Hi Ana, our contractors want a plug-in breaker unit for overhead busway: it takes three phases, neutral and earth off an outlet and protects one 20 A branch at 480Y/277 V. One fitter on a lift hangs it on a dead run. After that it's switched from the floor with a hooked pole, on some sites from the end and on others from the side. Indoor use, IP20. Keep it under 15 kg and, shut, within 650 x 420 mm and 300 mm off the busway.

The busway is 150 mm over its flanges and 37.5 deep from face to back. The outlet has five 6.35 mm tabs at 28 pitch (earth, A, B, C, neutral), an insulator face of 54 x 146 flush with the flanges, and one locating hole for a 10 mm pin, 39 from the tab row and 24 off centre toward neutral. The rim with that hole is 1.5 thick, flush with the flanges, and ends 16 off centre toward earth, with free space beyond. Our stock breaker is 152 x 105 x 86; its toggle needs up to 100 N, 72 mm from its pivot, over 28 degrees, plus 3 to reset. Conduit is 3/4 trade size, cable up to 10 mm2. Earth must make 5 mm before the phases. The pole shouldn't need over 100 N, but people will yank at 150, padlocked or not (shackles 4.76 to 6.35). At ON nobody may open it, plug it in or pull it off, though an electrician needs an override for the cover. With it open it mustn't switch on, and fingers mustn't reach the incoming phases. The cover should stay open past 90 degrees and take a 50 N push further open. It faces a 25 kA fault test.

We'd sell 2,000 a year. Aim for $250 factory cost with the breaker, and under $40,000 of tooling. We're a normal switchgear shop: machining, presses, sheet metal, welding and finishing in house, with foundries, moulders, forges, extruders, stampers and platers nearby.

**Design reasoning**

## What the pole, the toggle and a fault ask for

- **Switching.** 100 N x 72 mm = 7.2 N m at the breaker's pivot. With a handle eye 161 mm from its axis and a 1:1 linkage, that is 45 N at the eye before friction.
- **Yanking.** 150 N x 161 mm = 24 N m. This sizes the linkage, the stops and the padlock tab.
- **Fault.** 25 kA has a first peak near 52.5 kA. Two leads 47 mm long and 30 mm apart then push with 2e-7 x 52,500² x 0.047 / 0.030 = 860 N, if the breaker limits nothing.
- **Open cover.** 50 N at the cover's edge, 500 mm from the hinge, against stays with a lever of 72.4 mm, gives 345 N, or about 170 N a stay.

## Choosing the layout

| Question | Chosen | Rejected, and why |
|---|---|---|
| Enclosure | Folded and welded steel, 490 x 310 x 138 | A die-cast or moulded box: a tool this size would take most of the $40,000 |
| Grip on the busway | Four hooks that slide in from outside | Two fixed hooks and two sliding ones: the hooks overlap the flange by 15.5 mm, so the box would have to shift that far sideways. The jaws tolerate 1.7 |
| Breaker and plug | In line: the phase leads are 47 mm long | Breaker over the plug: a shorter box, but looped leads, and 650 mm leaves room in line |
| Handle position | Two stations, on the end and on the side, always linked | One side shaft: it cannot serve end-access sites |
| Contacts | One-piece beryllium copper jaws | Copper jaws: the arm's root sees 37 N x 36 mm / 6 mm³ = 220 MPa, where copper relaxes unless a steel spring backs it |

## Holding on without bending the clamps

A rail under each end of the floor sits on the flanges, 11 mm below the floor. The clamps hang on M6 screws in the rails' slots, outside the box where a screwdriver reaches them. The slots give 59 mm of travel at the load end and 37 at the line end. Each hook is set to meet the flange 2 mm early, which absorbs tolerances; the clamp then tips onto a heel.

At 2.8 N m a screw pulls 2.8 / (0.2 x 0.006) = 2,330 N. A line clamp's heel is 18 mm from the screw and the flange edge 19.5, so the hook gets 1,120 N. A load clamp, with its heel at 12, gets 890 N. The line clamp's bending stress beside its 6 mm hole is 1,120 x 19.5 / 39 = 560 MPa, so the clamps are hardened C45. The instructions set 2.8 N m as the limit.

That alone won't keep a box from falling off bent hooks. The usual M6 torque of about 10 N m pulls 10 / (0.2 x 0.006) = 8,330 N, which puts 4,000 N on a line hook and 2,000 MPa in its clamp. Still to be worked out is either a screw that can't pull so hard, or clamps and rails that bear it: a fitter's usual torque must not bend a hook, or the slotted rail under the screw's head, at the first hanging or a later one.

## Plugging in, earth first

A 10 mm pin reaches 8.5 mm beyond the earth jaw, so it finds its hole first. The earth jaw sits 6 mm deeper in its seat than the others. Jaws float 2.5 mm along the bus and centre on a tab 1.7 off. Their throat is 3.6 at rest, so a tab spreads each arm by 1.4. A jaw's narrowest section, a 7 x 1.5 tab, carries 20 / 10.5 = 1.9 A/mm2. Moulded barriers stand beside every jaw, and a comb on the cap braces the phase leads.

The neutral bar stays joined to the live run at OFF, and a neutral broken upstream can put up to 277 V on it. Bare, it would be in reach with the cover open, so a folded guard covers the bar, its lug and its screws. The guard stays on during wiring: the cable enters by a 9 mm hole, 10 in front of the lug, and the hex key by a 5 mm one. The slot for the neutral lead is 11 wide and 16.5 off the bar's end, so a 12 mm test finger gets only its tip in and stops short. The barrel of that lead's ring still needs a shrink sleeve, which isn't in the model yet.

## One switch, two handle stations

The end handle turns a crank. The crank's nose sits in a slot in the arm of a yoke that spans the breaker, and a fork under the yoke carries the toggle. Both arms are equal, so either station turns 28 degrees. The handle's boss has sockets over two M5 heads 24 mm apart, which see 24 / 0.024 = 1,000 N each, and one M6 screw moves it between stations.

The stops allow 2 degrees past ON and 5 past OFF. I estimate that play and twist take 1.4, which leaves 28.6 for the toggle's 28 and 3.6 for the 3 it needs to reset.

## Interlocks on the same crank

- One crank hook passes over a sprung bolt on the cover. A screwdriver through a slot in the end wall pushes the bolt back as the override.
- A second hook lies behind the outlet's rim at ON. Both toes are arcs about the hub, so pulling on them cannot turn the crank.
- With the cover open, a lever drops 2.5 mm in front of a tooth on the yoke. The closing cover lifts it clear.

## Making 2,000 a year with little tooling

The tooling limit sends nearly all steel to the laser and brake. The jaws (10,000 a year), two mouldings, the lugs' extrusion and the cutting rules for the barrier and the guard get tools, and the clamps small punches for their collars and the load clamps' ribs.

| Pieces | Material | Process and what it asks |
|---|---|---|
| Body, hinge end, cover, 1.5 | Steel DC01 | Laser, brake, weld, powder coat; bend reliefs, masked earth points |
| Handle end, brace, rails, pan, stay lugs, 2.5 | Steel DC01 | The same, but the brace is flat |
| Padlock tab, cover catch, doubler | Mild steel S235 | Laser, brake where bent, weld |
| Hasp, toggle fork, interlock lever | Mild steel S235 | Laser, brake where bent, zinc |
| Stays | Steel DC01 | Laser, zinc |
| Handle boss | Mild steel S235 | Sawn bar, drilled, welded to the handle, zinc |
| Yoke, crank, handle, brackets, pointers | Structural steel S355 | Laser, brake where bent, zinc |
| Clamps, 3 | Steel C45 | Punch, brake, harden, zinc; drawn collar for the thread |
| Pivot stud; guide pin | S235; free-cutting steel | Turned |
| Hubs, trunnion, friction bushes | Brass C360 | Turned from bar |
| Stab base and cap | BMC | Compression moulded; 1 degree of draft, no undercuts |
| Jaws | Beryllium copper, silvered | Progressive die; bend radii of two to three thicknesses |
| Terminal bars; lugs | Copper ETP; aluminium 6061-T6 | Laser; sawn extrusion, drilled; both tinned |
| Line barrier, neutral guard | PC V0 | Rule-die cut, hot folded |
| Thrust washers | Acetal | Laser |

Bought in: breaker, insulators, index plunger, disc springs, weld studs, clevis pins, clips and all screws and nuts. The interlock spring is coiled from stainless steel 304.

## Assembly order

1. Weld the ends, brace, rails, pan, tab, doubler and studs to the body, and the catch, stay lugs and earth stud to the cover; coat; press in the remaining clinch nuts.
2. Fit the guide pin, stab base, jaws with their leads, and cap.
3. Fit insulators, bars, breaker and lugs; connect the leads; screw the guard down over the neutral bar, before the yoke spans it.
4. Fit the stays, then the yoke, its hub and trunnion. Screw on the fork and set it to the toggle, then add the crank and end hub.
5. Fit the interlock lever and spring, then the clamps.
6. Fit the sprung bolt to the cover, hook the cover on at 180 degrees, connect its earth bond and pin the stays; add hasp, barrier and handle.

## Verdict on each target

| Target | Verdict |
|---|---|
| 15 kg | Met: 13.5 |
| 650 x 420 x 300 | Met: 562 long with the clamps square, 366 wide with the handle on the side, 242 off the flanges with the handle upright |
| Busway and outlet fit | Met: 151 between the rails' legs; pin and jaws on the given positions |
| One fitter on a lift | To be tried: he holds 13.5 kg until the first clamp grips. If that's too much, the box needs a catch that latches by itself |
| Clamps at a fitter's usual torque | Missed: 2,000 MPa in a line clamp at 10 N m |
| Conduit, cable | Met: 28.2 hole; lugs take 2.5 to 16 mm2 |
| Earth 5 mm first | Met: 6, less 0.2 of play |
| 20 A at 480Y/277 V | To be tested for heating and insulation; the 10 mm2 leads, the narrowest section, carry only 2 A/mm2 |
| Switching from the end or the side | Met: one handle fits both stations |
| Toggle's 28 degrees, and 3 to reset | To be tested: an estimated 28.6 and 3.6, a thin margin |
| Pole at 100 N | To be tested: 45 N before friction |
| 150 N yank | Missed by the handle, the rest to be tested: crank arm 83 MPa, padlock tab about 120, yoke's bar about 145 in shear at the fork's slots; the tab's weld is still to be calculated. A pull straight out from the wall puts 150 x 153 / 57 = 400 MPa in the 3 mm handle, over S355's 355, so it needs thicker plate |
| Padlocked OFF | To be tested: a 4.76 shackle leaves 7 degrees of play and 150 N adds an estimated 3, against 14 to the toggle's centre |
| No opening or unplugging at ON; no switching on when open; override | Met: at ON the toes lie 19 degrees past the bolt and 25 mm past the rim's edge; with the cover open the yoke stops after 2 degrees |
| No plugging in at ON | To be settled: stopped 16 mm short of home, with the phase jaws' tips 11 past the insulator's face; the tabs' depth must be asked, and the hook made deeper if the jaws can touch them |
| Phases out of reach | Met: no gap over 5 mm, against a 12 mm finger |
| Cover | To be tested: stops at 100 degrees; 170 N a stay under the push, 7 MPa beside its slot; the hinge curls are yet to be worked out. The other way only friction holds it, an estimated 20 N at the edge |
| IP20 | Met once a conduit fitting fills its hole: the override's slot is 6 wide, against 12.5 |
| 25 kA | To be tested |
| $250, $40,000 tooling | Not costed; folded steel and few tools serve both, but both must be priced before release |

One weak spot stays open: the jaws have no back-up spring. The force that parts their contacts at 52.5 kA must be worked out against their 37 N, and a steel spring added if it wins. One I accept: the outlet hook lets go only within about 6 degrees of OFF, so a half-thrown handle blocks removal.

Two I don't accept: a fitter's usual torque can bend the clamps, and a 150 N pull straight out can bend the handle. Both must be cured before release, and the model doesn't have the cures yet.

design.py (build123d, millimetres) builds the pieces and their assembly, and ends with product, the parts list, where each made piece names the folder of its shop programs. Its other words: bodies: what moves as one, the first standing still; joins: how the copies of a body hold; joints: a tree, each at 0 in the pose drawn; after: joints that move first; holds_by: the pair that keeps a setting, or hand, or load; lifts_off: kept on by its weight, or free to be pulled out; flexible: thin and springy; stops: copies that meet at the end of a range; loops: pins that close a linkage; couples: gears, screws, belts and cables; followers: pushed along until they touch; springs: their two ends; order: each copy with the way it comes from, and how far; show: about six seconds of the product at work; stands: false if it is held, hung or bolted down; mounted: what a wall, door or bench holds; along: threaded on before the wire is fixed; pushed: stays until it is moved on; part_of: the larger machine; yearly: how many are made in a year; spec: the ratings, loads, sizes and flows of such a product; turn: leaves its place by turning; tools: tool points with their payload; harnesses: wires and cables with their ends, holds and runs, cut to length. Part 1 of 2:

FILE: design.py
"""Busway plug-in breaker unit, 20 A, 480Y/277 V. Places count from the middle of the box's lower edge at the hinge end."""
from math import acos, atan2, cos, degrees, hypot, radians, sqrt, tan

from build123d import *


SHEET, STRAP, PLATE = 1.5, 2.5, 3  # steel thicknesses
RELIEF = 2  # width of a bend relief
CLEAR = {4: 4.5, 5: 5.5, 6: 6.6}  # clearance holes
HEXAGON = {4: (7, 2.8, 3.2), 5: (8, 3.5, 4.7), 6: (10, 4, 5.2), 10: (16, 6.4, 5)}  # across flats, head, nut (M10: a thin one)
CLINCH = {4: (5.4, 7.9, 2), 6: (8.7, 11, 4)}  # shank, body, height
SPRING_WASHER = {4: (7.6, 0.9), 6: (11.8, 1.6)}  # outside, thickness
WASHER_T, WASHER_M4_T, WASHER_M10_T, STUD_FOOT = 1.6, 0.8, 2, 1
E_CLIP, CLIP_T = {4: 9, 6: 12}, 0.7  # outside, by the groove; thickness

# Box and cover
BOX_L, BOX_W, BOX_H = 490, 310, 138
WALL_H = BOX_H - SHEET
END_FLANGE = 18
JIG_HOLE_D, JIG_HOLES = 3.5, [(148, 113), (148, 36), (-148, 25)]
WALL_HOLE_D, WALL_HOLE_AT = 3, (264, 114)
CONDUIT_D, CONDUIT_AT = 28.2, (85, 78)  # the knockout size for conduit of trade size 3/4
COVER_L, COVER_W, LIP = 501, 316, 17
COVER_SCREW_X, COVER_SCREW_Y, COVER_HOLE_D = 276, 146, 6
SCREW_TAB_W = 18
HINGE_Y, HINGE_Z, HINGE_W, HINGE_R, HINGE_CURL = 99, 123, 26, 2.5, 260  # swung right over, the cover hooks into the curls
HINGE_SLOT_L, HINGE_SLOT_W = HINGE_W + 2, 2.5
HINGE_STRIP = HINGE_Z - (BOX_H - LIP)  # half the strip of lip that turns in the curl
BRACE_W, BRACE_TOP = 30, HINGE_Z - RELIEF - 1
COVER_X = COVER_L / 2 - HINGE_R - SHEET / 2
HASP_W, HASP_R, HASP_TOP = 26, 8, 160
HASP_SLOT = (14, 7)
HASP_AT, HASP_BOSS_D, HASP_HOOK, HASP_GAP, HASP_SWING = (-HASP_W / 2, 98), 20, 5, 0.8, 11  # the pivot is in line with the cover's pull
HASP_REACH = HASP_AT[0] + HASP_W / cos(radians(HASP_SWING)) + (WALL_H - HASP_AT[1]) * tan(radians(HASP_SWING))

# Cover stays and earth studs
COVER_OPEN = 100
STAY_PIN, STAY_STUD = Vector(100, 123), Vector(145, 108)  # along and up the long walls
STAY_W, STAY_PIN_D, STAY_CLIP_D, STAY_GROOVE, ANGLE_W, STAY_LUG_FOOT = 20, 5, 4, 5.5, 40, 24
BUSH_D, BUSH_FLANGE, BUSH_BORE, BUSH_RECESS_D, BUSH_RECESS, SPIGOT_D = 20, 6, 6.2, 8, 1.5, 10
DISC_H = 0.75  # each of two disc springs, 1.15 free, as the bush's length sets them: 240 N, and 190 N after 0.3 of wear
BUSH_L = BUSH_FLANGE + STRAP + WASHER_M10_T + 2 * DISC_H
STAY_SHUT = STAY_STUD - STAY_PIN
STAY_OPEN = STAY_STUD - (-HINGE_R, HINGE_Z) - (STAY_PIN - (-HINGE_R, HINGE_Z)).rotate(Axis.Z, COVER_OPEN)
STAY_SWING = COVER_OPEN + STAY_SHUT.get_angle(STAY_OPEN)
BOND_X = (19, 65)  # on the brace and on the cover

# Rails and clamps, at the load (hinge) end and the line (handle) end
RAIL_L, RAIL_OUT, RAIL_LAP, RAIL_BEND_R = 288, 24, 20, 1.5
RAIL_SEAT, RAIL_DEEP, LEG_DEEP, LEG_W = 11, 18, 40, {"load": 18, "line": 9}
KEY_DEEP, KEY_GAP = 30, 1  # inner legs, which keep a clamp from turning with its screw
RAIL_NOTCH_L, RAIL_NOTCH_W, RAIL_NOTCH_Z = 15, 4, -11.5
BUSWAY_W, BUSWAY_DEEP = 150, 37.5  # over the busway's flanges, and from their face to their back
LEG_PLAY = 0.5  # beside each flange
# A clamp screw takes 2.8 N m at most: 800 N or more on the hook, at half the clamp's yield stress.
CLAMP_NIP = 2  # take-up: the hook meets the flange this much early, and the clamp tips onto its heel
BREAK_TAB_L, BREAK_TAB_W = 8, 12
SLOT_OUT, SLOT_OUT_Y, SLOT_W = 12.5, 122, CLEAR[6]
SLOT_IN_Y = {"load": 63, "line": 85}
CLAMP_W, CLAMP_EDGE, CLAMP_WEB, CLAMP_HOOK = 32, 7.5, 13.5, 35  # the last three from the screw
CLAMP_TAIL = {"load": 12, "line": 42}
CLAMP_HEEL = {"load": STRAP, "line": RAIL_DEEP}  # the tail bears under the rail's top, or an ear on its edge
CLAMP_H = {end: RAIL_SEAT + BUSWAY_DEEP - CLAMP_NIP + PLATE - heel for end, heel in CLAMP_HEEL.items()}
CLAMP_SWIVEL, CLAMP_LOWEST, CLAMP_BEND_R, CLAMP_NOTCH_D = 31, 25, 4.5, 12
COLLAR_H = 2.4  # makes the thread as long as a full nut's
EAR_L, EAR_FROM, EAR_TO = 6, 10, 18  # close to the screw, which keeps the clamp's bending low
KICK_L, KICK_ANGLE, KICK_W = 11, 20, 28  # the turned-up end of a line clamp's tail
RIB_W, RIB_H, RIB_PITCH, RIB_MARGIN = 4, 1, 18, 14
BOX_Z = RAIL_DEEP + CLAMP_H["load"]

# Handle stations: x along the wall, y up, z out of the wall
YOKE_X, AXIS_Z = 330, 51
THROW = 14  # each side of upright
RESET = 3  # the toggle's way past OFF
OVERTRAVEL = 2  # the handle's at both ends; play and twist of the linkage take up to 1.4 of it
BACKSTOP, ON_STOP = RESET + OVERTRAVEL, 2 * THROW + OVERTRAVEL  # from OFF
HUB_D, HUB_FLANGE_D, HUB_FLANGE, HUB_SCREWS, HUB_HOLE = 34, 38, 1.5, 24, 5.2
PLAY, RUNNING = 0.2, 0.3  # along an axis; on a journal in a cut hole
THRUST_D, THRUST_T = 48, 1.5
LEVER_IN = STRAP + 2 * THRUST_T + PLAY  # from a wall's outside to the levers behind it
POINTER_Z = PLAY + HUB_FLANGE
BRACKET_Z = POINTER_Z + STRAP
BRACKET_W, BRACKET_UP, BRACKET_DOWN, BRACKET_OUT = 38, 27, 19, 28
POINTER_TIP = (-50, 7)
PADLOCK_D, PADLOCK_OUT = 8, 18
PADLOCK_X, LOCK_TAB_HOLE_X = 11.5, 9.5  # the bracket's hole leads toward ON: a 4.76 shackle leaves 7 degrees of the 28, a 6.35 one 2
LOCK_TAB_W, LOCK_TAB_UP, LOCK_TAB_H = 17, 31, 23
HANDLE_W, HANDLE_L, HANDLE_OUT, EYE_D = 38, 161, 42, 22
BOSS_W, SOCKET_D, SOCKET_DEEP = 16, 9.5, 5
DOUBLER_L, DOUBLER_W, DOUBLER_AT = 70, 100, (-8, 21)  # from the hub

# Yoke and crank
YOKE_T, YOKE_W, YOKE_R, YOKE_FAR_Y = 4, 40, 74, 139
FORK_W, FORK_R, FORK_SCREWS, FORK_SET = 31, 61, (18, 58), 2  # the fork is set to the toggle, up to 2 either way
ARM_L, ARM_END_W, ARM_SLOT_L, ARM_UP = 138, 22, 20, 5  # both arms stand above their axes, to clear the floor past ON
NOSE_D, NECK_W, CRANK_W, JOGGLE = 12, 9, 22, (88, 112)
NOSE_R = ARM_L / cos(radians(THROW))
BUS_HOOK = (66, 12, -84)  # inside radius, depth, and angle of the tip; at ON it lies behind the rim of the busway's outlet
HOOK_SHANK, HEEL_Y = 11, -50  # the shank's angle; where the crank's heel meets the floor at reset
HOOK_SLOT_W, HOOK_SLOT_FROM, HOOK_SLOT_TO = 5, 8, 62
CRANK_IN = LEVER_IN + PLATE / 2
TRUNNION_D, TRUNNION_HEAD_D, TRUNNION_HEAD, END_PLAY = 12, 18, 2, 2.5  # the near wall alone locates the yoke
TRUNNION_L = BOX_W / 2 + END_PLAY - YOKE_FAR_Y - YOKE_T / 2

# Cover interlocks
STUD_AT, ANCHOR_AT, STUD_D = (414, 87), (395, 30), 8
STUD_COLLAR_D, STUD_PROUD, CLIP_D = 14, 1, 6
STUD_GROOVE = LEVER_IN + PLATE + PLAY
STUD_L = STUD_GROOVE + 3
TOOTH_R, TOOTH_W, STRUT_W, LEVER_BOSS_D, TAIL_W, LEVER_LIFT = 74, 12, 8, 18, 12, 15
STRUT_GAP = 2.5  # before the tooth: four times the yoke's play on the toggle
POST_AT, SPRING_IN, SPRING_D, SPRING_WIRE = (-24, 4), 18.8, 7.5, 0.8
KEEPER_IN = LEVER_IN + 17  # the nuts that keep the spring on its posts
PLUNGER_D, PLUNGER_THREAD, PLUNGER_PIN, PLUNGER_TRAVEL = 10, 17, 5, 5  # the cover's sprung bolt
CATCH_R, CATCH_ANGLE, CATCH_GAP, TOOL_SLOT_W = 70, 18, 1.5, 6
CATCH_AT = Vector(0, CATCH_R).rotate(Axis.Z, CATCH_ANGLE) + (0, AXIS_Z)
COVER_HOOK = (CATCH_R + PLUNGER_PIN / 2 + CATCH_GAP, 9, 103)  # on the crank; at ON it lies over the bolt
STUD_DX, STUD_DZ = STUD_AT[0] - YOKE_X, STUD_AT[1] - AXIS_Z
STRUT_L = sqrt(STUD_DX**2 + STUD_DZ**2 - TOOTH_R**2)  # tangent to the tooth's path
TOOTH_ANGLE = degrees(atan2(STUD_DX, STUD_DZ) - acos(TOOTH_R / hypot(STUD_DX, STUD_DZ)))
TAIL_L = (WALL_H - TAIL_W / 2 - STUD_AT[1]) / cos(radians(TOOTH_ANGLE + LEVER_LIFT))

# Stabs, for the busway's outlet tabs of 6.35 at a pitch of 28
STAB_X, STAB_PITCH, EARTH_LEAD, DRAFT = 440, 28, 6, 1
JAW_FLOAT, JAW_CENTRING = 2.5, 1.5  # along the bus, and across: sliding and rocking in its seat, a jaw centres on a tab that is 1.7 off
STAB_Y = [k * STAB_PITCH for k in (-2, -1, 0, 1, 2)]  # neutral, C, B, A, earth
STAB_AT = [Location((0, y), turn) for y, turn in zip(STAB_Y, (0, 180, 180, 180, 0))]  # the phases face the breaker, for short leads
JAW_T, JAW_BEND_R, JAW_W, JAW_BACK, JAW_THROAT, JAW_MOUTH = 1.5, 4.5, 16, 20, 4.5, 14  # the last three between mid-planes
# The throat is 3.6 wide at rest: the tab spreads each arm by 1.4, with 37 N.
JAW_REACH, JAW_L, JAW_EAR_W, JAW_EAR, JAW_TAB, JAW_TAB_H = 36, 45, 7, 14, 18, 14
BLOCK_L, BLOCK_W, FLANGE_L, FLANGE_W, FLANGE_T, CAP_T = 54, 146, 62, 178, 6, 4
CAP_RIB_L, CAP_RIB_H, CAP_RIB_PITCH, WINDOW_L, WINDOW_W = 168, 12, 57, 13.5, 10
COMB_L, COMB_H, COMB_PITCH, COMB_SLOT_W, COMB_SLOT_DEEP = 94, 48, 30, 7, 20
FIN_L, FIN_T, FIN_DOWN, FIN_UP, POCKET_W = 50, 4, 28, 22, 21.5
STAB_SCREWS = [(x, y) for x in (-20, 20) for y in (-81, 81)]
JAW_Z = SHEET + FLANGE_T - PLAY
PIN_D, PIN_L, PIN_NOSE_R, PIN_STUD, PIN_CHAMFER, PIN_IN, PIN_Y = 10, 50, 4, 13, 0.7, 11, -24
TOMMY_D, TOMMY_Z = 3, -35

# Breaker and terminals
BREAKER_L, BREAKER_W, BREAKER_H, POLE_PITCH = 152, 105, 86, 35
BREAKER_SCREWS = [(x, y * POLE_PITCH / 2) for x in (-57, 57) for y in (-1, 1)]
BARRIER_SCREWS = [(69, y * POLE_PITCH / 2) for y in (-1, 1)]
POLE_Y = [-POLE_PITCH, 0, POLE_PITCH]
PAD_X, PAD_Z, PAD_W, PAD_T = 53, 30, 16, 4
TOGGLE_T, TOGGLE_W, TOGGLE_L = 10, 14, 72
PAN_L, PAN_W, PAN_H = 140, 90, 14
BREAKER_Z = SHEET + PAN_H
BARRIER_FROM, BARRIER_TO, BARRIER_W, BARRIER_T, BARRIER_GAP = 40, 139, 100, 1.5, 0.5
BARRIER_SKIRT = PAN_H + BREAKER_H - FLANGE_T - CAP_T - CAP_RIB_H - BARRIER_GAP  # down to the stab cap's ribs, outside the fins
BAR_X, BAR_Y, BAR_PITCH, BAR_W, BAR_T = 290, 90, 140, 20, 3
POST_D, POST_H = 30, 30
LUG_W, LUG_H, LUG_TANG, LUG_BODY, LUG_REACH, LUG_BORE, LUG_BORE_Z = 16, 24, 4, 14, 8, 7, 9
LUG_HOLE, LUG_SET, LUG_SET_L, LUG_SET_OUT, LUG_R = 6.4, 6, 16, 4, 0.5
LUG_HEEL, LUG_HEEL_X = 2.5, -LUG_REACH - LUG_R  # hangs over the end of the bar or pad, so that the lug can't turn
LUG_SET_X = LUG_HEEL_X - LUG_BODY / 2
GUARD_FROM, GUARD_TO, GUARD_W, GUARD_H, GUARD_FOOT = -104, 96, 36, 66, 33  # from the floor under the neutral bar's middle
GUARD_SCREWS = [(-50, -27), (50, -27)]
GUARD_CABLE_D, GUARD_KEY_D, GUARD_LEAD = 9, 5, (-4, 7, 0, 48)  # the lead's slot leans toward its jaw

UP = (Align.CENTER, Align.CENTER, Align.MIN)
DOWN = (Align.CENTER, Align.CENTER, Align.MAX)


def bent(points, t, r=None):
    """Section of sheet t thick along its middle line; the inside radius is r, or one thickness."""
    with BuildSketch(mode=Mode.PRIVATE) as section:
        with BuildLine():
            FilletPolyline(points, radius=(r or t) + t / 2)
        trace(line_width=t)
    return section.sketch


def between(x0, x1, y0, y1, mode=Mode.ADD):
    """A rectangle by its limits, in the open sketch."""
    with Locations(((x0 + x1) / 2, (y0 + y1) / 2)):
        Rectangle(abs(x1 - x0), abs(y1 - y0), mode=mode)


def make_body():
    side, top, foot = (BOX_W - SHEET) / 2, WALL_H - SHEET / 2, WALL_H - 2 * SHEET - RELIEF
    with BuildPart() as body:
        with BuildSketch(Plane.YZ):
            add(bent([(-side, WALL_H), (-side, SHEET / 2), (side, SHEET / 2), (side, WALL_H)], SHEET))
        extrude(amount=BOX_L)
        with Locations((COVER_SCREW_X, 0, foot)):  # tabs for the two cover screws that a fitter may add
            Box(SCREW_TAB_W + 2 * RELIEF, BOX_W, LIP, align=UP, mode=Mode.SUBTRACT)
        with BuildSketch(Plane.YZ.offset(COVER_SCREW_X)):
            add(bent([(side, foot), (side, top), (COVER_SCREW_Y - SCREW_TAB_W / 2, top)], SHEET))
        mirror(extrude(amount=SCREW_TAB_W / 2, both=True), Plane.XZ)
        with BuildSketch(Plane.XY.offset(WALL_H)):
            with Locations((COVER_SCREW_X, COVER_SCREW_Y), (COVER_SCREW_X, -COVER_SCREW_Y)):
                Circle(CLINCH[4][0] / 2)
        extrude(amount=-SHEET, mode=Mode.SUBTRACT)
        with BuildSketch(Plane.XZ):  # near wall
            for at, d in ((CONDUIT_AT, CONDUIT_D), (WALL_HOLE_AT, WALL_HOLE_D), ((YOKE_X, AXIS_Z), HUB_D), (STUD_AT, STUD_D), (ANCHOR_AT, CLEAR[5])):
                with Locations(at):
                    Circle(d / 2)
        extrude(amount=BOX_W, mode=Mode.SUBTRACT)
        with BuildSketch(Plane.XZ):  # far wall
            with Locations((YOKE_X, AXIS_Z)):
                Circle(TRUNNION_D / 2)
        extrude(amount=-BOX_W, mode=Mode.SUBTRACT)
        with BuildSketch():  # floor
            with Locations((STAB_X, 0)):
                RectangleRounded(BLOCK_L + 1, BLOCK_W + 1, 2)
                with Locations(STAB_SCREWS):
                    Circle(CLINCH[4][0] / 2)
            with Locations((BOX_L - CRANK_IN, 0)):
                between(-HOOK_SLOT_W / 2, HOOK_SLOT_W / 2, HOOK_SLOT_FROM - 1, HOOK_SLOT_TO)
            with Locations((BOX_L - PIN_IN, PIN_Y)):
                Circle(CLEAR[6] / 2)
            with Locations((BAR_X, -BAR_Y)):
                with Locations(GUARD_SCREWS):
                    Circle(CLINCH[4][0] / 2)
            for y, d in ((-BAR_Y, CLEAR[6]), (BAR_Y, CLINCH[6][0])):
                with Locations((BAR_X, y)), GridLocations(BAR_PITCH, 0, 2, 1):
                    Circle(d / 2)
        extrude(amount=SHEET, mode=Mode.SUBTRACT)
    return body.part


def end_wall(t):
    side = BOX_W / 2 - SHEET - t / 2
    with BuildPart() as wall:
        with BuildSketch(Plane.XY.offset(SHEET)):
            add(bent([(END_FLANGE, -side), (t / 2, -side), (t / 2, side), (END_FLANGE, side)], t))
        extrude(amount=WALL_H - SHEET)
        with BuildSketch(Plane.YZ):
            with Locations((side, SHEET), (-side, SHEET)):  # clears the body's bends
                Rectangle(4 * t, 2 * SHEET)
        extrude(amount=END_FLANGE, mode=Mode.SUBTRACT)
    return wall.part


def make_hinge_end():
    with BuildPart() as wall:
        add(end_wall(SHEET))
        with BuildSketch(Plane.YZ):
            with Locations(JIG_HOLES):
                Circle(JIG_HOLE_D / 2)
        extrude(amount=SHEET, mode=Mode.SUBTRACT)
        with Locations((0, HINGE_Y, HINGE_Z - RELIEF), (0, -HINGE_Y, HINGE_Z - RELIEF)):
            Box(2 * SHEET, HINGE_W + 2 * RELIEF, LIP, align=UP, mode=Mode.SUBTRACT)
        with BuildSketch(Plane(origin=(-HINGE_R, HINGE_Y, HINGE_Z), x_dir=(1, 0, 0), z_dir=(0, -1, 0))):  # curled tab
            Circle(HINGE_R + SHEET)
            Circle(HINGE_R, mode=Mode.SUBTRACT)
            Polygon((0, 0), Vector(LIP, 0).rotate(Axis.Z, HINGE_CURL), (LIP, 0), align=None, mode=Mode.SUBTRACT)
            between(HINGE_R, HINGE_R + SHEET, -RELIEF, 0)
        mirror(extrude(amount=HINGE_W / 2, both=True), Plane.XZ)
    return wall.part


def make_hinge_brace():
    """Carries the push on the hinge tabs to the long walls"""
    with BuildPart() as brace:
        with BuildSketch() as outline:
            between(SHEET, END_FLANGE, 2 * SHEET - BOX_W / 2, BOX_W / 2 - 2 * SHEET)
            chamfer(outline.vertices().group_by(Axis.X)[0], RELIEF)
            between(END_FLANGE, BRACE_W, SHEET - BOX_W / 2, BOX_W / 2 - SHEET)
        extrude(amount=-STRAP)
    return brace.part


def make_handle_end():
    with BuildPart() as wall:
        add(end_wall(STRAP))
        with BuildSketch(Plane.YZ):
            with Locations((0, AXIS_Z)):
                Circle(HUB_D / 2)
            with Locations((-HASP_AT[0], HASP_AT[1])):
                Circle((6 + RUNNING) / 2)
            with Locations((-CATCH_AT.X, WALL_H)):  # a screwdriver through this slot pushes the cover's bolt back at ON
                SlotCenterToCenter(2 * (WALL_H - CATCH_AT.Y), TOOL_SLOT_W, rotation=90)
        extrude(amount=STRAP, mode=Mode.SUBTRACT)
    return wall.part


def make_cover():
    x, y, top, bend = (COVER_L - SHEET) / 2, (COVER_W - SHEET) / 2, -SHEET / 2, 2 * SHEET
    with BuildPart() as cover:
        with BuildSketch(Plane.YZ):
            add(bent([(-y, -LIP), (-y, top), (y, top), (y, -LIP)], SHEET))
        extrude(amount=COVER_L / 2 - bend, both=True)
        with BuildSketch(Plane.XZ):
            add(bent([(-x, -LIP), (-x, top), (x, top), (x, -LIP)], SHEET))
        extrude(amount=COVER_W / 2 - bend, both=True)
        with BuildSketch(Plane.XY.offset(-LIP)):  # the lips run on to close the corners
            with GridLocations(0, 2 * y, 1, 2):
                Rectangle(COVER_L, SHEET)
            with GridLocations(2 * x, 0, 2, 1):
                Rectangle(SHEET, COVER_W - 2 * (SHEET + PLAY))
        extrude(amount=LIP - bend)
        with BuildSketch(Plane.YZ):  # hinge slots
            with Locations((0, HINGE_Z + HINGE_STRIP + HINGE_SLOT_W / 2 - BOX_H)), GridLocations(2 * HINGE_Y, 0, 2, 1):
                Rectangle(HINGE_SLOT_L, HINGE_SLOT_W)
        extrude(amount=-COVER_L, mode=Mode.SUBTRACT)
        with BuildSketch():
            between(BOX_L - 2 - COVER_X, COVER_L / 2, HASP_AT[0] + HASP_HOOK, HASP_REACH)  # the hasp's slot runs through the bend
            with Locations((COVER_SCREW_X - COVER_X, 0)), GridLocations(0, 2 * COVER_SCREW_Y, 1, 2):
                Circle(COVER_HOLE_D / 2)
        extrude(amount=-bend - 1, mode=Mode.SUBTRACT)
    return cover.part


def cover_angle(hole, height, foot):
    """Welded under the cover. Its origin is in the hole, which lies at `height` in the box."""
    top = WALL_H - height - STRAP / 2
    with BuildPart() as angle:
        with BuildSketch(Plane.YZ):
            add(bent([(-hole / 2 - 2 * STRAP, STRAP / 2), (top, STRAP / 2), (top, foot)], STRAP))
        extrude(amount=ANGLE_W / 2, both=True)
        fillet(angle.edges().filter_by(Axis.Z).group_by(Axis.Y)[0], 3)
        Hole(hole / 2)
    return angle.part


def make_cover_catch():
    """Carries the sprung bolt"""
    return cover_angle(PLUNGER_D + RUNNING, CATCH_AT.Y, PLUNGER_THREAD)


def make_stay():
    with BuildPart() as stay:
        with BuildSketch():
            with Locations((STAY_OPEN.length / 2, 0)):
                SlotCenterToCenter(STAY_OPEN.length, STAY_W)
            start, end = STAY_SHUT.length - SPIGOT_D, STAY_OPEN.length + SPIGOT_D / 2  # the slot's end stops the open cover
            with Locations(((start + end) / 2, 0)):
                SlotOverall(end - start, SPIGOT_D + RUNNING, mode=Mode.SUBTRACT)
            Circle((STAY_PIN_D + PLAY) / 2, mode=Mode.SUBTRACT)
        extrude(amount=STRAP / 2, both=True)
    return stay.part


def make_stay_lug():
    return cover_angle(STAY_PIN_D + PLAY, STAY_PIN.Y, STAY_LUG_FOOT)


def make_friction_bush():
    """A stay or the hasp runs on its spigot. It is bolted down hard, so its length sets the disc springs"""
    with BuildPart() as bush:
        Cylinder(BUSH_D / 2, BUSH_FLANGE, align=DOWN)
        Cylinder(SPIGOT_D / 2, BUSH_L, align=DOWN)
        CounterBoreHole(BUSH_BORE / 2, BUSH_RECESS_D / 2, BUSH_RECESS)  # clears a weld stud's foot
        with Locations((0, 0, -BUSH_RECESS)):  # the drill's point
            Cone(0, BUSH_RECESS_D / 2, 0.3 * BUSH_RECESS_D, align=DOWN, mode=Mode.SUBTRACT)
    return bush.part


def make_hasp():
    """Turned by hand until its hook lies over the cover; the slot takes a padlock."""
    with BuildPart() as hasp:
        with BuildSketch():
            between(-HASP_W / 2, HASP_W / 2, HASP_AT[1] - WALL_H, 0)
            with BuildLine():  # tapered nose
                tip = CenterArc((0, HASP_TOP - HASP_R - WALL_H), HASP_R, 18, 144)
                Polyline(tip @ 1, (-HASP_W / 2, 0), (HASP_W / 2, 0), tip @ 0)
            make_face()
            with Locations((0, SHEET + 1 + HASP_SLOT[0] / 2)):
                SlotOverall(*HASP_SLOT, rotation=90, mode=Mode.SUBTRACT)
            between(-HASP_W, HASP_AT[0] + HASP_HOOK, -HASP_HOOK, SHEET + HASP_GAP, Mode.SUBTRACT)
            with Locations((HASP_AT[0], HASP_AT[1] - WALL_H)):
                Circle(HASP_BOSS_D / 2)
                Circle((SPIGOT_D + RUNNING) / 2, mode=Mode.SUBTRACT)
        extrude(amount=STRAP)
    return hasp.part


def guide_rail(end):
    x, inside, leg = STRAP / 2 - RAIL_OUT, BUSWAY_W / 2 + LEG_PLAY + BREAK_TAB_L * (end == "line"), LEG_W[end]
    key = CLAMP_W - CLAMP_EDGE - SLOT_OUT + KEY_GAP + STRAP / 2
    root = key - 2 * STRAP
    with BuildPart() as rail:
        with BuildSketch(Plane.XZ):
            add(bent([(RAIL_LAP, -STRAP / 2), (x, -STRAP / 2), (x, -LEG_DEEP)], STRAP, RAIL_BEND_R))
        extrude(amount=RAIL_L / 2, both=True)
        with BuildSketch(Plane.YZ) as flange:  # sits on the busway's flanges, a leg at each side
            between(0, inside, -RAIL_SEAT, 0)
            between(inside, RAIL_L / 2, -RAIL_DEEP, 0)
            between(inside, inside + leg, -LEG_DEEP, 0)
            if end == "line":  # a break-off tab with a hole at its root; it stays on for this busway
                with Locations((inside, BREAK_TAB_W / 2 - LEG_DEEP)):
                    Rectangle(2 * BREAK_TAB_L, BREAK_TAB_W)
                    Circle(2, mode=Mode.SUBTRACT)
            fillet([v for v in flange.face().outer_wire().vertices() if v.Y < -RAIL_SEAT - 1], 2)
            if end == "load":
                with Locations((RAIL_L / 2, RAIL_NOTCH_Z)):
                    SlotOverall(2 * RAIL_NOTCH_L, RAIL_NOTCH_W, mode=Mode.SUBTRACT)
            mirror(about=Plane.YZ)
        extrude(amount=RAIL_L, both=True, mode=Mode.INTERSECT)
        with BuildSketch():
            with Locations((-SLOT_OUT, 0)), GridLocations(0, SLOT_IN_Y[end] + SLOT_OUT_Y, 1, 2):
                SlotOverall(SLOT_OUT_Y - SLOT_IN_Y[end] + 6, SLOT_W, rotation=90)
            with GridLocations(0, 2 * inside + leg, 1, 2):  # reliefs
                between(root, RAIL_LAP, -leg / 2 - STRAP, leg / 2 + STRAP)
        extrude(amount=-STRAP, mode=Mode.SUBTRACT)
        with BuildSketch(Plane.XZ.offset(inside)):  # inner legs
            add(bent([(root, -STRAP / 2), (key, -STRAP / 2), (key, -KEY_DEEP)], STRAP, RAIL_BEND_R))
        mirror(extrude(amount=leg), Plane.XZ)
    return rail.part


def make_load_rail():
    return guide_rail("load")


def make_line_rail():
    with BuildPart() as rail:
        add(guide_rail("line"))
        with BuildSketch():
            with Locations((CRANK_IN, 0)):  # the inner end of this slot stops the crank past ON
                between(-HOOK_SLOT_W / 2, HOOK_SLOT_W / 2, -HOOK_SLOT_FROM, -HOOK_SLOT_TO)
            with Locations((PIN_IN, -PIN_Y)):
                Circle(CLEAR[6] / 2)
        extrude(amount=-STRAP, mode=Mode.SUBTRACT)
    return rail.part


def clamp(end, hand, formed=True):
    """Z-shaped hook about its screw; hand is 1 for the right and -1 for the left."""
    tail, height, back = CLAMP_TAIL[end], CLAMP_H[end], CLAMP_WEB + PLATE / 2
    top, bottom = -PLATE / 2, PLATE / 2 - height
    kick = [(tail, top + KICK_L * tan(radians(KICK_ANGLE))), (tail - KICK_L, top)] if end == "line" else [(tail, top)]
    with BuildPart() as hook:
        with BuildSketch(Plane.YZ.offset(-CLAMP_EDGE)):
            add(bent([*kick, (-CLAMP_WEB, top), (-CLAMP_WEB, bottom), (-CLAMP_HOOK, bottom)], PLATE, CLAMP_BEND_R))
        extrude(amount=CLAMP_W)
        if end == "line":
            with BuildSketch():  # the ear bears on the rail's edge
                between(-CLAMP_EDGE - EAR_L, 0, EAR_FROM, EAR_TO)
            extrude(amount=-PLATE)
            with BuildSketch():  # beyond it the tail is narrower
                between(-CLAMP_EDGE, CLAMP_W - CLAMP_EDGE - KICK_W, EAR_TO, 2 * tail)
            extrude(amount=KICK_L, both=True, mode=Mode.SUBTRACT)
        else:
            with Locations((PLATE + CLAMP_NOTCH_D / 2 - CLAMP_EDGE, -CLAMP_HOOK)):  # notch in the hook's tip
                Hole(CLAMP_NOTCH_D / 2)
        if formed:
            Cylinder((6 + PLATE) / 2, PLATE + COLLAR_H, align=DOWN)  # drawn collar, tapped M6
            Hole(6 / 2)
        if formed and end == "load":
            for face, mode in ((back, Mode.ADD), (back - PLATE, Mode.SUBTRACT)):  # embossed ribs
                with BuildSketch(Plane.XZ.offset(face)):
                    with Locations((CLAMP_W / 2 - CLAMP_EDGE, -height / 2)), GridLocations(RIB_PITCH, 0, 2, 1):
                        RectangleRounded(RIB_W + 2 * RIB_H, height - 2 * (RIB_MARGIN - RIB_H), PLATE / 2 + RIB_H)
                extrude(amount=RIB_H, taper=45, mode=mode)
        if hand < 0:
            mirror(about=Plane.XZ, mode=Mode.REPLACE)
    return hook.part


def make_right_load_clamp():
    return clamp("load", 1)


def make_left_load_clamp():
    return clamp("load", -1)


def make_right_line_clamp():
    return clamp("line", 1)


def make_left_line_clamp():
    return clamp("line", -1)


def make_guide_pin():
    with BuildPart() as pin:
        Cylinder(PIN_D / 2, PIN_L, align=DOWN)
        fillet(pin.edges().sort_by(Axis.Z)[0], PIN_NOSE_R)
        Cylinder(6 / 2, PIN_STUD, align=UP)
        chamfer(pin.edges().sort_by(Axis.Z)[-1], PIN_CHAMFER)
        with Locations(Location((0, 0, TOMMY_Z), (90, 0, 0))):  # for a tommy bar, while the nut is tightened
            Hole(TOMMY_D / 2)
    return pin.part


def make_breaker_pan():
    side, top = (PAN_W - STRAP) / 2, PAN_H - STRAP / 2
    with BuildPart() as pan:
        with BuildSketch(Plane.YZ):
            add(bent([(-side, 0), (-side, top), (side, top), (side, 0)], STRAP))
        extrude(amount=PAN_L / 2, both=True)
        with Locations(BREAKER_SCREWS):
            Hole(CLINCH[4][0] / 2)
    return pan.part


def hub_holes():
    """Holes for a hub's two bolts and for the handle's centre screw, in the open sketch."""
    with GridLocations(HUB_SCREWS, 0, 2, 1):
        Circle(HUB_HOLE / 2, mode=Mode.SUBTRACT)
    Circle(CLEAR[6] / 2, mode=Mode.SUBTRACT)


def make_hub():
    with BuildPart() as hub:
        Cylinder(HUB_FLANGE_D / 2, HUB_FLANGE, align=UP)
        Cylinder((HUB_D - RUNNING) / 2, LEVER_IN + PLAY, align=DOWN)
        chamfer(hub.edges().sort_by(Axis.Z)[0], 0.5)
        Hole(6 / 2)  # tapped for the handle's centre screw
        with GridLocations(HUB_SCREWS, 0, 2, 1):
            Hole(HUB_HOLE / 2)
    return hub.part


def make_trunnion():
    with BuildPart() as trunnion:
        Cylinder(TRUNNION_HEAD_D / 2, TRUNNION_HEAD, align=UP)
        Cylinder((TRUNNION_D - RUNNING) / 2, TRUNNION_L, align=DOWN)
        chamfer(trunnion.edges().sort_by(Axis.Z)[0], 0.5)
        Hole(CLEAR[6] / 2)
    return trunnion.part


def make_thrust_washer():
    return make_washer(HUB_D, THRUST_D, THRUST_T)


def make_pointer():
    half = BRACKET_W / 2
    with BuildPart() as pointer:
        with BuildSketch() as outline:
            Polygon(POINTER_TIP, (-half, -BRACKET_DOWN), (half, -BRACKET_DOWN), (half, BRACKET_UP), (-HUB_SCREWS / 2, BRACKET_UP), align=None)
            fillet(outline.vertices(), 1)
            hub_holes()
        extrude(amount=STRAP)
    return pointer.part


def make_handle_bracket():
    y, z = BRACKET_UP - PLATE / 2, BRACKET_Z + PLATE / 2
    with BuildPart() as bracket:
        with BuildSketch(Plane.YZ):
            add(bent([(-BRACKET_DOWN, z), (y, z), (y, BRACKET_OUT)], PLATE, 2 * PLATE))
        extrude(amount=BRACKET_W / 2, both=True)
        Hole(CLEAR[6] / 2)
        with GridLocations(HUB_SCREWS, 0, 2, 1):
            Hole(HUB_HOLE / 2)
        with Locations(Location((PADLOCK_X, y, PADLOCK_OUT), (90, 0, 0))):
            Hole(PADLOCK_D / 2)
    return bracket.part


def make_padlock_tab():
    """Stands close over the half of the bracket that sinks on the way to ON."""
    y = LOCK_TAB_UP + PLATE / 2
    with BuildPart() as tab:
        with BuildSketch(Plane.YZ.offset(BRACKET_W / 2)):
            add(bent([(LOCK_TAB_UP + LOCK_TAB_H, PLATE / 2), (y, PLATE / 2), (y, BRACKET_OUT)], PLATE))
        extrude(amount=-LOCK_TAB_W)
        fillet(tab.edges().filter_by(Axis.Y).group_by(Axis.Z)[-1], 3)
        with Locations(Location((LOCK_TAB_HOLE_X, y, PADLOCK_OUT), (90, 0, 0))):
            Hole(PADLOCK_D / 2)
    return tab.part


def make_doubler():
    """Backs the wall behind the padlock tab, and lengthens the hub's bearing"""
    with BuildPart() as doubler:
        with BuildSketch():
            with Locations(DOUBLER_AT):
                RectangleRounded(DOUBLER_L, DOUBLER_W, 5)
            Circle(HUB_D / 2, mode=Mode.SUBTRACT)
        extrude(amount=STRAP)
    return doubler.part


def make_handle():
    with BuildPart() as handle:
        with BuildSketch(Plane.XY.offset(HANDLE_OUT)) as outline:
            between(-HANDLE_W / 2, HANDLE_W / 2, -BOSS_W, HANDLE_L)
            fillet(outline.vertices().group_by(Axis.Y)[0], 3)
            Circle(CLEAR[6] / 2, mode=Mode.SUBTRACT)
            with Locations((0, HANDLE_L)):
                Circle(HANDLE_W / 2)
                Circle(EYE_D / 2, mode=Mode.SUBTRACT)
        extrude(amount=-PLATE)
    return handle.part


def make_handle_boss():
    """Its sockets fit over the two bolt heads of either station, which carry the torque"""
    with BuildPart() as boss:
        with Locations((0, 0, BRACKET_Z + PLATE)):
            Box(HANDLE_W, BOSS_W, HANDLE_OUT - BRACKET_Z - 2 * PLATE, align=UP)
            Hole(CLEAR[6] / 2)
            with GridLocations(HUB_SCREWS, 0, 2, 1):
                Hole(SOCKET_D / 2, SOCKET_DEEP)
                with Locations((0, 0, SOCKET_DEEP)):  # the drill's point
                    Cone(SOCKET_D / 2, 0, 0.3 * SOCKET_D, align=UP, mode=Mode.SUBTRACT)
    return boss.part


def make_yoke():
    near, far, top = -LEVER_IN - YOKE_T / 2, -BOX_W / 2 - YOKE_FAR_Y, YOKE_R + YOKE_T / 2
    with BuildPart() as yoke:
        with BuildSketch(Plane.YZ):
            add(bent([(0, near), (top, near), (top, far), (0, far)], YOKE_T, 2 * YOKE_T))
        extrude(amount=YOKE_W / 2, both=True)
        with BuildSketch(Plane.XY.offset(near)):  # near leg, with the tooth and ledge for the interlock lever
            Circle(YOKE_W / 2)
            low, high = TOOTH_R - STRUT_W / 2, TOOTH_R + STRUT_W / 2
            Polygon((-TOOTH_W, 0), (TOOTH_W, 0), (TOOTH_W, low), (0, low), (0, high), (-TOOTH_W, high), align=None, rotation=-TOOTH_ANGLE - THROW)
        extrude(amount=YOKE_T / 2, both=True)
        with BuildSketch(Plane.XY.offset(far)):  # far leg, with the slotted arm for the crank's nose
            slot = NOSE_D + 2
            Circle(YOKE_W / 2)
            Polygon((0, -YOKE_W / 2), (ARM_L, ARM_UP - ARM_END_W / 2), (ARM_L, ARM_UP + ARM_END_W / 2), (0, YOKE_W / 2), align=None)
            with Locations((NOSE_R, ARM_UP)):
                RectangleRounded(ARM_SLOT_L + ARM_END_W - slot, ARM_END_W, 4)
                RectangleRounded(ARM_SLOT_L, slot, 0.5, mode=Mode.SUBTRACT)
        extrude(amount=YOKE_T / 2, both=True)
        Hole(CLEAR[6] / 2)
        with Locations((0, 0, near)), GridLocations(HUB_SCREWS, 0, 2, 1):
            Hole(HUB_HOLE / 2, YOKE_T)
        with BuildSketch(Plane.XZ.offset(-top)):  # slots for the fork's screws
            with Locations([(0, -BOX_W / 2 - y) for y in FORK_SCREWS]):
                SlotCenterToCenter(2 * FORK_SET, CLEAR[4])
        extrude(amount=YOKE_T / 2, both=True, mode=Mode.SUBTRACT)
    return yoke.part


def make_toggle_fork():
    """Screwed under the yoke's bar. With it off, the breaker slides out under the upright bar"""
    top = YOKE_R - STRAP / 2
    with BuildPart() as fork:
        with BuildSketch(Plane.YZ):
            add(bent([(0, FORK_R), (0, top), (FORK_SCREWS[-1] + 9, top)], STRAP))
        extrude(amount=FORK_W / 2, both=True)
        Box(TOGGLE_T + 1, TOGGLE_W + 4, YOKE_R, align=UP, mode=Mode.SUBTRACT)
        with Locations([(0, y, YOKE_R) for y in FORK_SCREWS]):
            Hole(CLINCH[4][0] / 2)
    return fork.part


def crank_hook(r, depth, tip, *shank):
    """Outline of a hook. Its toe is an arc about the hub, so that a pull on it can't turn the crank."""
    back = tip + 2 * THROW + HOOK_SHANK
    with BuildSketch(mode=Mode.PRIVATE) as hook:
        with BuildLine():
            inside, outside = CenterArc((0, 0), r, tip, 2 * THROW), CenterArc((0, 0), r + depth, tip, back - tip)
            Line(inside @ 0, outside @ 0)
            Polyline(inside @ 1, *shank, Vector(0, CRANK_W).rotate(Axis.Z, back), outside @ 1)
        make_face()
        fillet(hook.vertices().filter_by(lambda corner: Vector(corner).length > r - 1), 2)
    return hook.sketch


def make_crank():
    nose, half = YOKE_X + ARM_L - BOX_L, CRANK_W / 2
    stop = [Vector(HOOK_SLOT_FROM, y).rotate(Axis.Z, ON_STOP - THROW) for y in (-AXIS_Z - STRAP - 1, 0)]
    heel = Vector(HEEL_Y, SHEET + half - AXIS_Z).rotate(Axis.Z, -THROW - BACKSTOP)
    with BuildPart() as crank:
        with BuildSketch(Plane.XZ):
            add(bent([(-ARM_L, -CRANK_IN), (JOGGLE[0], -CRANK_IN), (JOGGLE[1], nose), (NOSE_R + NOSE_D, nose)], PLATE))
        extrude(amount=ARM_L, both=True)
        with BuildSketch():
            Circle(THRUST_D / 2)
            add(crank_hook(*BUS_HOOK, *stop))
            add(crank_hook(*COVER_HOOK, (0, 0)))
            SlotCenterPoint(heel / 2, heel, CRANK_W)
            edge = [(0, half), (JOGGLE[1] + 8, half), (NOSE_R - NOSE_D, NECK_W / 2), (NOSE_R + NECK_W, NECK_W / 2)]
            with Locations((0, ARM_UP)):
                Polygon(*[(x, -y) for x, y in edge], *edge[::-1], align=None)
            with Locations((NOSE_R, ARM_UP)):  # the tongue beyond the nose keeps it in the yoke's slot
                Circle(NOSE_D / 2)
            hub_holes()
        extrude(amount=-ARM_L, mode=Mode.INTERSECT)
    return crank.part


def make_pivot_stud():
    """Welded in the near wall, whose outside is z = 0."""
    with BuildPart() as stud:
        with Locations((0, 0, STUD_PROUD)):
            Cylinder((STUD_D - PLAY) / 2, STUD_PROUD + STUD_L, align=DOWN)
        chamfer(stud.edges().filter_by(GeomType.CIRCLE).sort_by(Axis.Z)[0], 0.5)
        with Locations((0, 0, -SHEET)):
            Cylinder(STUD_COLLAR_D / 2, LEVER_IN - SHEET, align=DOWN)
        with BuildSketch(Plane.XY.offset(-STUD_GROOVE)):  # for an E-clip DIN 6799 6
            Circle(STUD_D)
            Circle(CLIP_D / 2, mode=Mode.SUBTRACT)
        extrude(amount=-CLIP_T - 0.05, mode=Mode.SUBTRACT)
    return stud.part


def make_interlock_lever():
    with BuildPart() as lever:
        with BuildSketch():
            Circle(LEVER_BOSS_D / 2)
            between(STRUT_GAP - STRUT_L, 0, -STRUT_W / 2, STRUT_W / 2)
            with Locations((0, TAIL_L / 2)):
                SlotCenterToCenter(TAIL_L, TAIL_W, rotation=90)
            with Locations((POST_AT[0] / 2, POST_AT[1])):
                SlotCenterToCenter(-POST_AT[0], 2 * POST_AT[1] + STRUT_W)
            with Locations(POST_AT):
                Circle(CLEAR[5] / 2, mode=Mode.SUBTRACT)
            Circle(STUD_D / 2, mode=Mode.SUBTRACT)
        extrude(amount=PLATE)
    return lever.part


def make_interlock_spring():
    with BuildPart() as spring:
        Cylinder(SPRING_D / 2, SPRING_L, align=UP)
        Hole(SPRING_D / 2 - SPRING_WIRE)
    return spring.part


def make_stab_jaw():
    arm = [(JAW_BACK / 2, -JAW_T / 2), (JAW_THROAT / 2, -JAW_REACH), (JAW_MOUTH / 2, -JAW_L)]
    tab = JAW_TAB - JAW_T / 2
    with BuildPart() as jaw:
        with BuildSketch(Plane.YZ):
            add(bent([(-y, z) for y, z in arm[::-1]] + arm, JAW_T, JAW_BEND_R))
        extrude(amount=JAW_W / 2, both=True)
        with BuildSketch(Plane.XZ):  # ears that rest in the base; the upright one takes the lead
            add(bent([(-JAW_EAR, -JAW_T / 2), (tab, -JAW_T / 2), (tab, JAW_TAB_H)], JAW_T, 2 * JAW_T))
        extrude(amount=JAW_EAR_W / 2, both=True)
    return jaw.part


def stab_plate(t):
    with BuildPart() as plate:
        with BuildSketch(Plane.XY.offset(t)):
            RectangleRounded(FLANGE_L, FLANGE_W, 5)
        extrude(amount=-t, taper=DRAFT)
        with Locations(STAB_SCREWS):
            Hole(CLEAR[4] / 2)
    return plate.part


def make_stab_base():
    face, seat = -SHEET - RAIL_SEAT, JAW_T + PLAY
    with BuildPart() as base:
        add(stab_plate(FLANGE_T))
        with BuildSketch():  # its face meets the insulator of the busway's outlet
            RectangleRounded(BLOCK_L, BLOCK_W, 2)
        extrude(amount=face, taper=DRAFT)
        for z, height in ((face, -FIN_DOWN), (FLANGE_T, FIN_UP)):  # barriers beside every jaw
            with BuildSketch(Plane.XY.offset(z)):
                with GridLocations(0, STAB_PITCH, 1, 6):
                    RectangleRounded(FIN_L, FIN_T, 1.5)
            extrude(amount=height, taper=DRAFT)
        with BuildSketch(Plane.XY.offset(FLANGE_T)):  # pockets
            with GridLocations(0, STAB_PITCH, 1, 5):
                Rectangle(JAW_W + JAW_FLOAT + 1, POCKET_W)
        extrude(amount=face - FLANGE_T, taper=DRAFT, mode=Mode.SUBTRACT)
        for at in STAB_AT:  # seats for the ears; the earth's is deeper, so that it makes first
            with BuildSketch(Plane.XY.offset(FLANGE_T)):
                with Locations(at * Pos((JAW_TAB - JAW_EAR) / 2, 0)):
                    Rectangle(JAW_TAB + JAW_EAR + JAW_FLOAT + PLAY, JAW_EAR_W + JAW_CENTRING)
            extrude(amount=-seat - EARTH_LEAD * (at is STAB_AT[-1]), taper=DRAFT, mode=Mode.SUBTRACT)
        with BuildSketch(Plane.XY.offset(face)):  # coring
            with GridLocations(37, STAB_PITCH, 2, 5):
                RectangleRounded(9, POCKET_W, 2)
        extrude(amount=8, taper=DRAFT, mode=Mode.SUBTRACT)
    return base.part


def make_stab_cap():
    tabs = [at * Pos(JAW_TAB - JAW_T, 0) for at in STAB_AT]
    with BuildPart() as cap:
        add(stab_plate(CAP_T))
        with BuildSketch(Plane.XY.offset(CAP_T)):  # slots for the barriers
            with GridLocations(0, STAB_PITCH, 1, 6):
                RectangleRounded(FIN_L + 0.7, FIN_T + 0.7, 1.5)
        extrude(amount=-CAP_T, taper=DRAFT, mode=Mode.SUBTRACT)
        with BuildSketch(Plane.XY.offset(CAP_T)):  # ribs carry the push of the bus tabs to the screws
            with GridLocations(CAP_RIB_PITCH, 0, 2, 1):
                RectangleRounded(FIN_T, CAP_RIB_L, 1.5)
        extrude(amount=CAP_RIB_H, taper=DRAFT)
        with BuildSketch(Plane.XY.offset(CAP_T)):  # collars shroud the jaws' tabs, and back them in a short circuit
            with Locations(tabs):
                RectangleRounded(WINDOW_L + 2 * FIN_T, WINDOW_W + 2 * FIN_T, 1.5)
        extrude(amount=CAP_RIB_H, taper=DRAFT)
        with BuildSketch(Plane.XY.offset(CAP_T + CAP_RIB_H)):
            with Locations(tabs):
                RectangleRounded(WINDOW_L, WINDOW_W, 1.5)
        extrude(amount=-CAP_T - CAP_RIB_H, taper=DRAFT, mode=Mode.SUBTRACT)
        with BuildSketch(Plane.XY.offset(CAP_T)):  # a comb braces the three phase leads
            with Locations((-CAP_RIB_PITCH / 2, 0)):
                RectangleRounded(FIN_T, COMB_L, 1.5)
        extrude(amount=COMB_H, taper=DRAFT)
        with BuildSketch(Plane.XY.offset(CAP_T + COMB_H)):
            with Locations((-CAP_RIB_PITCH / 2, 0)), GridLocations(0, COMB_PITCH, 1, 3):
                Rectangle(2 * FIN_T, COMB_SLOT_W)
        extrude(amount=-COMB_SLOT_DEEP, taper=DRAFT, mode=Mode.SUBTRACT)
        with BuildSketch():  # holds the earth jaw down
            with Locations((0, STAB_Y[-1])):
                RectangleRounded(JAW_W, JAW_EAR_W - 1, 1.5)
        extrude(amount=-EARTH_LEAD, taper=DRAFT)
    return cap.part


def make_line_barrier():
    """With the breaker's end and the stab block it boxes in the phases, which stay live at OFF. The slits at its corners vent it"""
    x, y, top, bend = BARRIER_TO - BARRIER_T / 2, (BARRIER_W - BARRIER_T) / 2, BARRIER_T / 2, 3 * BARRIER_T
    start = BREAKER_L / 2 + BARRIER_GAP
    with BuildPart() as barrier:
        with BuildSketch(Plane.XZ):  # roof and end wall
            add(bent([(BARRIER_FROM, top), (x, top), (x, -BARRIER_SKIRT)], BARRIER_T, 2 * BARRIER_T))
        extrude(amount=BARRIER_W / 2 - bend, both=True)
        with BuildSketch(Plane.YZ.offset(start)):  # skirts
            add(bent([(-y, -BARRIER_SKIRT), (-y, top), (y, top), (y, -BARRIER_SKIRT)], BARRIER_T, 2 * BARRIER_T))
        extrude(amount=BARRIER_TO - bend - start)
        with Locations(BARRIER_SCREWS):
            Hole(CLEAR[4] / 2)
    return barrier.part


def make_neutral_guard():
    """Covers the neutral bar, which stays joined to the run at OFF. Cable and hex key reach the lug through holes"""
    x0, x1, y = GUARD_FROM + BARRIER_T / 2, GUARD_TO - BARRIER_T / 2, (GUARD_W - BARRIER_T) / 2
    top, bend = GUARD_H - BARRIER_T / 2, 3 * BARRIER_T
    with BuildPart() as guard:
        with BuildSketch(Plane.XZ):  # roof and end walls
            add(bent([(x0, BARRIER_GAP), (x0, top), (x1, top), (x1, BARRIER_GAP)], BARRIER_T, 2 * BARRIER_T))
        extrude(amount=GUARD_W / 2 - bend, both=True)
        with BuildSketch(Plane.YZ.offset(GUARD_FROM + bend)):  # skirts, and the foot on the floor
            add(bent([(-GUARD_FOOT, BARRIER_T / 2), (-y, BARRIER_T / 2), (-y, top), (y, top), (y, BARRIER_GAP)], BARRIER_T, 2 * BARRIER_T))
        extrude(amount=GUARD_TO - GUARD_FROM - 2 * bend)
        with BuildSketch(Plane.YZ.offset(GUARD_FROM)):  # the cable's hole, in line with the lug's bore
            with Locations((0, POST_H + BAR_T + LUG_BORE_Z)):
                Circle(GUARD_CABLE_D / 2)
        extrude(amount=bend, mode=Mode.SUBTRACT)
        with BuildSketch(Plane.YZ.offset(GUARD_TO)):  # open below, so that the guard goes on over the lead
            between(*GUARD_LEAD)
        extrude(amount=-bend, mode=Mode.SUBTRACT)
        with Locations((LUG_SET_X - BAR_PITCH / 2, 0)):  # over the lug's set screw
            Hole(GUARD_KEY_D / 2)
        with Locations(GUARD_SCREWS):
            Hole(CLEAR[4] / 2)
    return guard.part


def make_terminal_bar():
    with BuildPart() as bar:
        with BuildSketch():
            RectangleRounded(BAR_PITCH + 2 * LUG_REACH, BAR_W, 2)
            with GridLocations(BAR_PITCH, 0, 2, 1):
                Circle(CLEAR[6] / 2, mode=Mode.SUBTRACT)
        extrude(amount=BAR_T)
    return bar.part


def make_lug():
    """Set-screw lug for an M6 stud and cable of 2.5 to 16 mm2"""
    with BuildPart() as lug:
        with BuildSketch(Plane.XZ) as section:
            between(LUG_HEEL_X, LUG_REACH, 0, LUG_TANG)
            between(LUG_HEEL_X - LUG_BODY, LUG_HEEL_X, -LUG_HEEL, LUG_H)
            fillet(section.vertices(), LUG_R)
        extrude(amount=LUG_W / 2, both=True)
        Hole(LUG_HOLE / 2)
        with Locations((LUG_SET_X, 0, LUG_BORE_Z)):
            Cylinder(LUG_BORE / 2, LUG_BODY, rotation=(0, 90, 0), mode=Mode.SUBTRACT)
        with Locations((LUG_SET_X, 0, LUG_H)):  # ends inside the wider bore, whose floor stays whole; the screw comes within 0.7 of it
            Hole(LUG_SET / 2, LUG_H - LUG_BORE_Z)
    return lug.part


# Bought parts


def make_breaker_case():
    with BuildPart() as case:
        Box(BREAKER_L, BREAKER_W, BREAKER_H, align=UP)
        fillet(case.edges().filter_by(Axis.Z), 3)
        with Locations((0, 0, PAD_Z - PAD_T)):  # terminal pockets, and room for the screws' tips
            with GridLocations(BREAKER_L, POLE_PITCH, 2, 3):
                Box(BREAKER_L - 2 * PAD_X + PAD_W + 4, PAD_W + 4, BREAKER_H, align=UP, mode=Mode.SUBTRACT)
            with GridLocations(2 * PAD_X, POLE_PITCH, 2, 3):
                Hole(3.5, 12)
        with Locations([(x, y, BREAKER_H) for x, y in BREAKER_SCREWS]):
            CounterBoreHole(CLEAR[4] / 2, 4.5, BREAKER_H - PAD_Z)
        with Locations([(x, y, BREAKER_H) for x, y in BARRIER_SCREWS]):
            Hole(4 / 2, 12)
        with Locations(Location((0, 0, AXIS_Z - BREAKER_Z), (90, 0, 0))):  # the toggle's bearings
            Cylinder(TOGGLE_T / 2 + 0.1, 2 * TOGGLE_W + 2 * PLAY, mode=Mode.SUBTRACT)
        with BuildSketch(Plane.XZ.shift_origin((0, 0, AXIS_Z - BREAKER_Z))):  # its way from ON to reset
            on = [Vector(TOGGLE_T / 2, y).rotate(Axis.Z, THROW - ON_STOP) for y in (0, TOGGLE_L)]
            off = [Vector(-TOGGLE_T / 2, y).rotate(Axis.Z, THROW + BACKSTOP) for y in (TOGGLE_L, 0)]
            Polygon(*on, *off, align=None)
        extrude(amount=TOGGLE_W / 2 + PLAY, both=True, mode=Mode.SUBTRACT)
    return case.part


def make_breaker_toggle():
    with BuildPart() as toggle:
        Box(TOGGLE_T, TOGGLE_W, TOGGLE_L, align=UP)
        fillet(toggle.edges().group_by(Axis.Z)[-1], 2)
        Cylinder(TOGGLE_T / 2, 2 * TOGGLE_W, rotation=(90, 0, 0))
    return toggle.part


def make_breaker_pads():
    with BuildPart() as pads:
        with BuildSketch(Plane.XY.offset(PAD_Z)):
            with GridLocations(2 * PAD_X, POLE_PITCH, 2, 3):
                Rectangle(PAD_W, PAD_W)
                Circle(6 / 2, mode=Mode.SUBTRACT)
        extrude(amount=-PAD_T)
    return pads.part


def make_insulator():
    with BuildPart() as post:
        Cylinder(0.4 * POST_D, POST_H, align=UP)
        with BuildSketch(Plane.XY.offset(0.3 * POST_H)):
            RegularPolygon(POST_D / 2, 8)
        extrude(amount=0.4 * POST_H)
        with Locations((0, 0, 0), (0, 0, POST_H)):
            Hole(6 / 2, 0.35 * POST_H)
    return post.part


def make_bolt(d, length, slotted=False):
    flats, head, _ = HEXAGON[d]
    head += 1.5 * slotted
    with BuildPart() as bolt:
        with BuildSketch():
            RegularPolygon(flats / 2, 6, major_radius=False)
        extrude(amount=head)
        Cone(flats / 2 + head, flats / 2 - 0.2, head, align=UP, mode=Mode.INTERSECT)
        Cylinder(d / 2, length, align=DOWN)
        if slotted:
            with Locations((0, 0, head)):
                Box(2 * flats, 1.2, 1.5, align=DOWN, mode=Mode.SUBTRACT)
    return bolt.part


def make_nut(d, locking=False):
    flats, _, height = HEXAGON[d]
    with BuildPart() as nut:
        with BuildSketch():
            RegularPolygon(flats / 2, 6, major_radius=False)
        extrude(amount=height)
        if locking:
            Cylinder(0.43 * flats, height + 0.3 * d, align=UP)
        Hole(d / 2)
    return nut.part


def make_pan_screw(length):
    with BuildPart() as screw:
        Cylinder(8 / 2, 3.1, align=UP)
        fillet(screw.edges().sort_by(Axis.Z)[-1], 1.6)
        Cylinder(4 / 2, length, align=DOWN)
        with Locations((0, 0, 3.1)), PolarLocations(0, 2, angular_range=180):
            Box(4, 1, 1.8, align=DOWN, mode=Mode.SUBTRACT)
    return screw.part
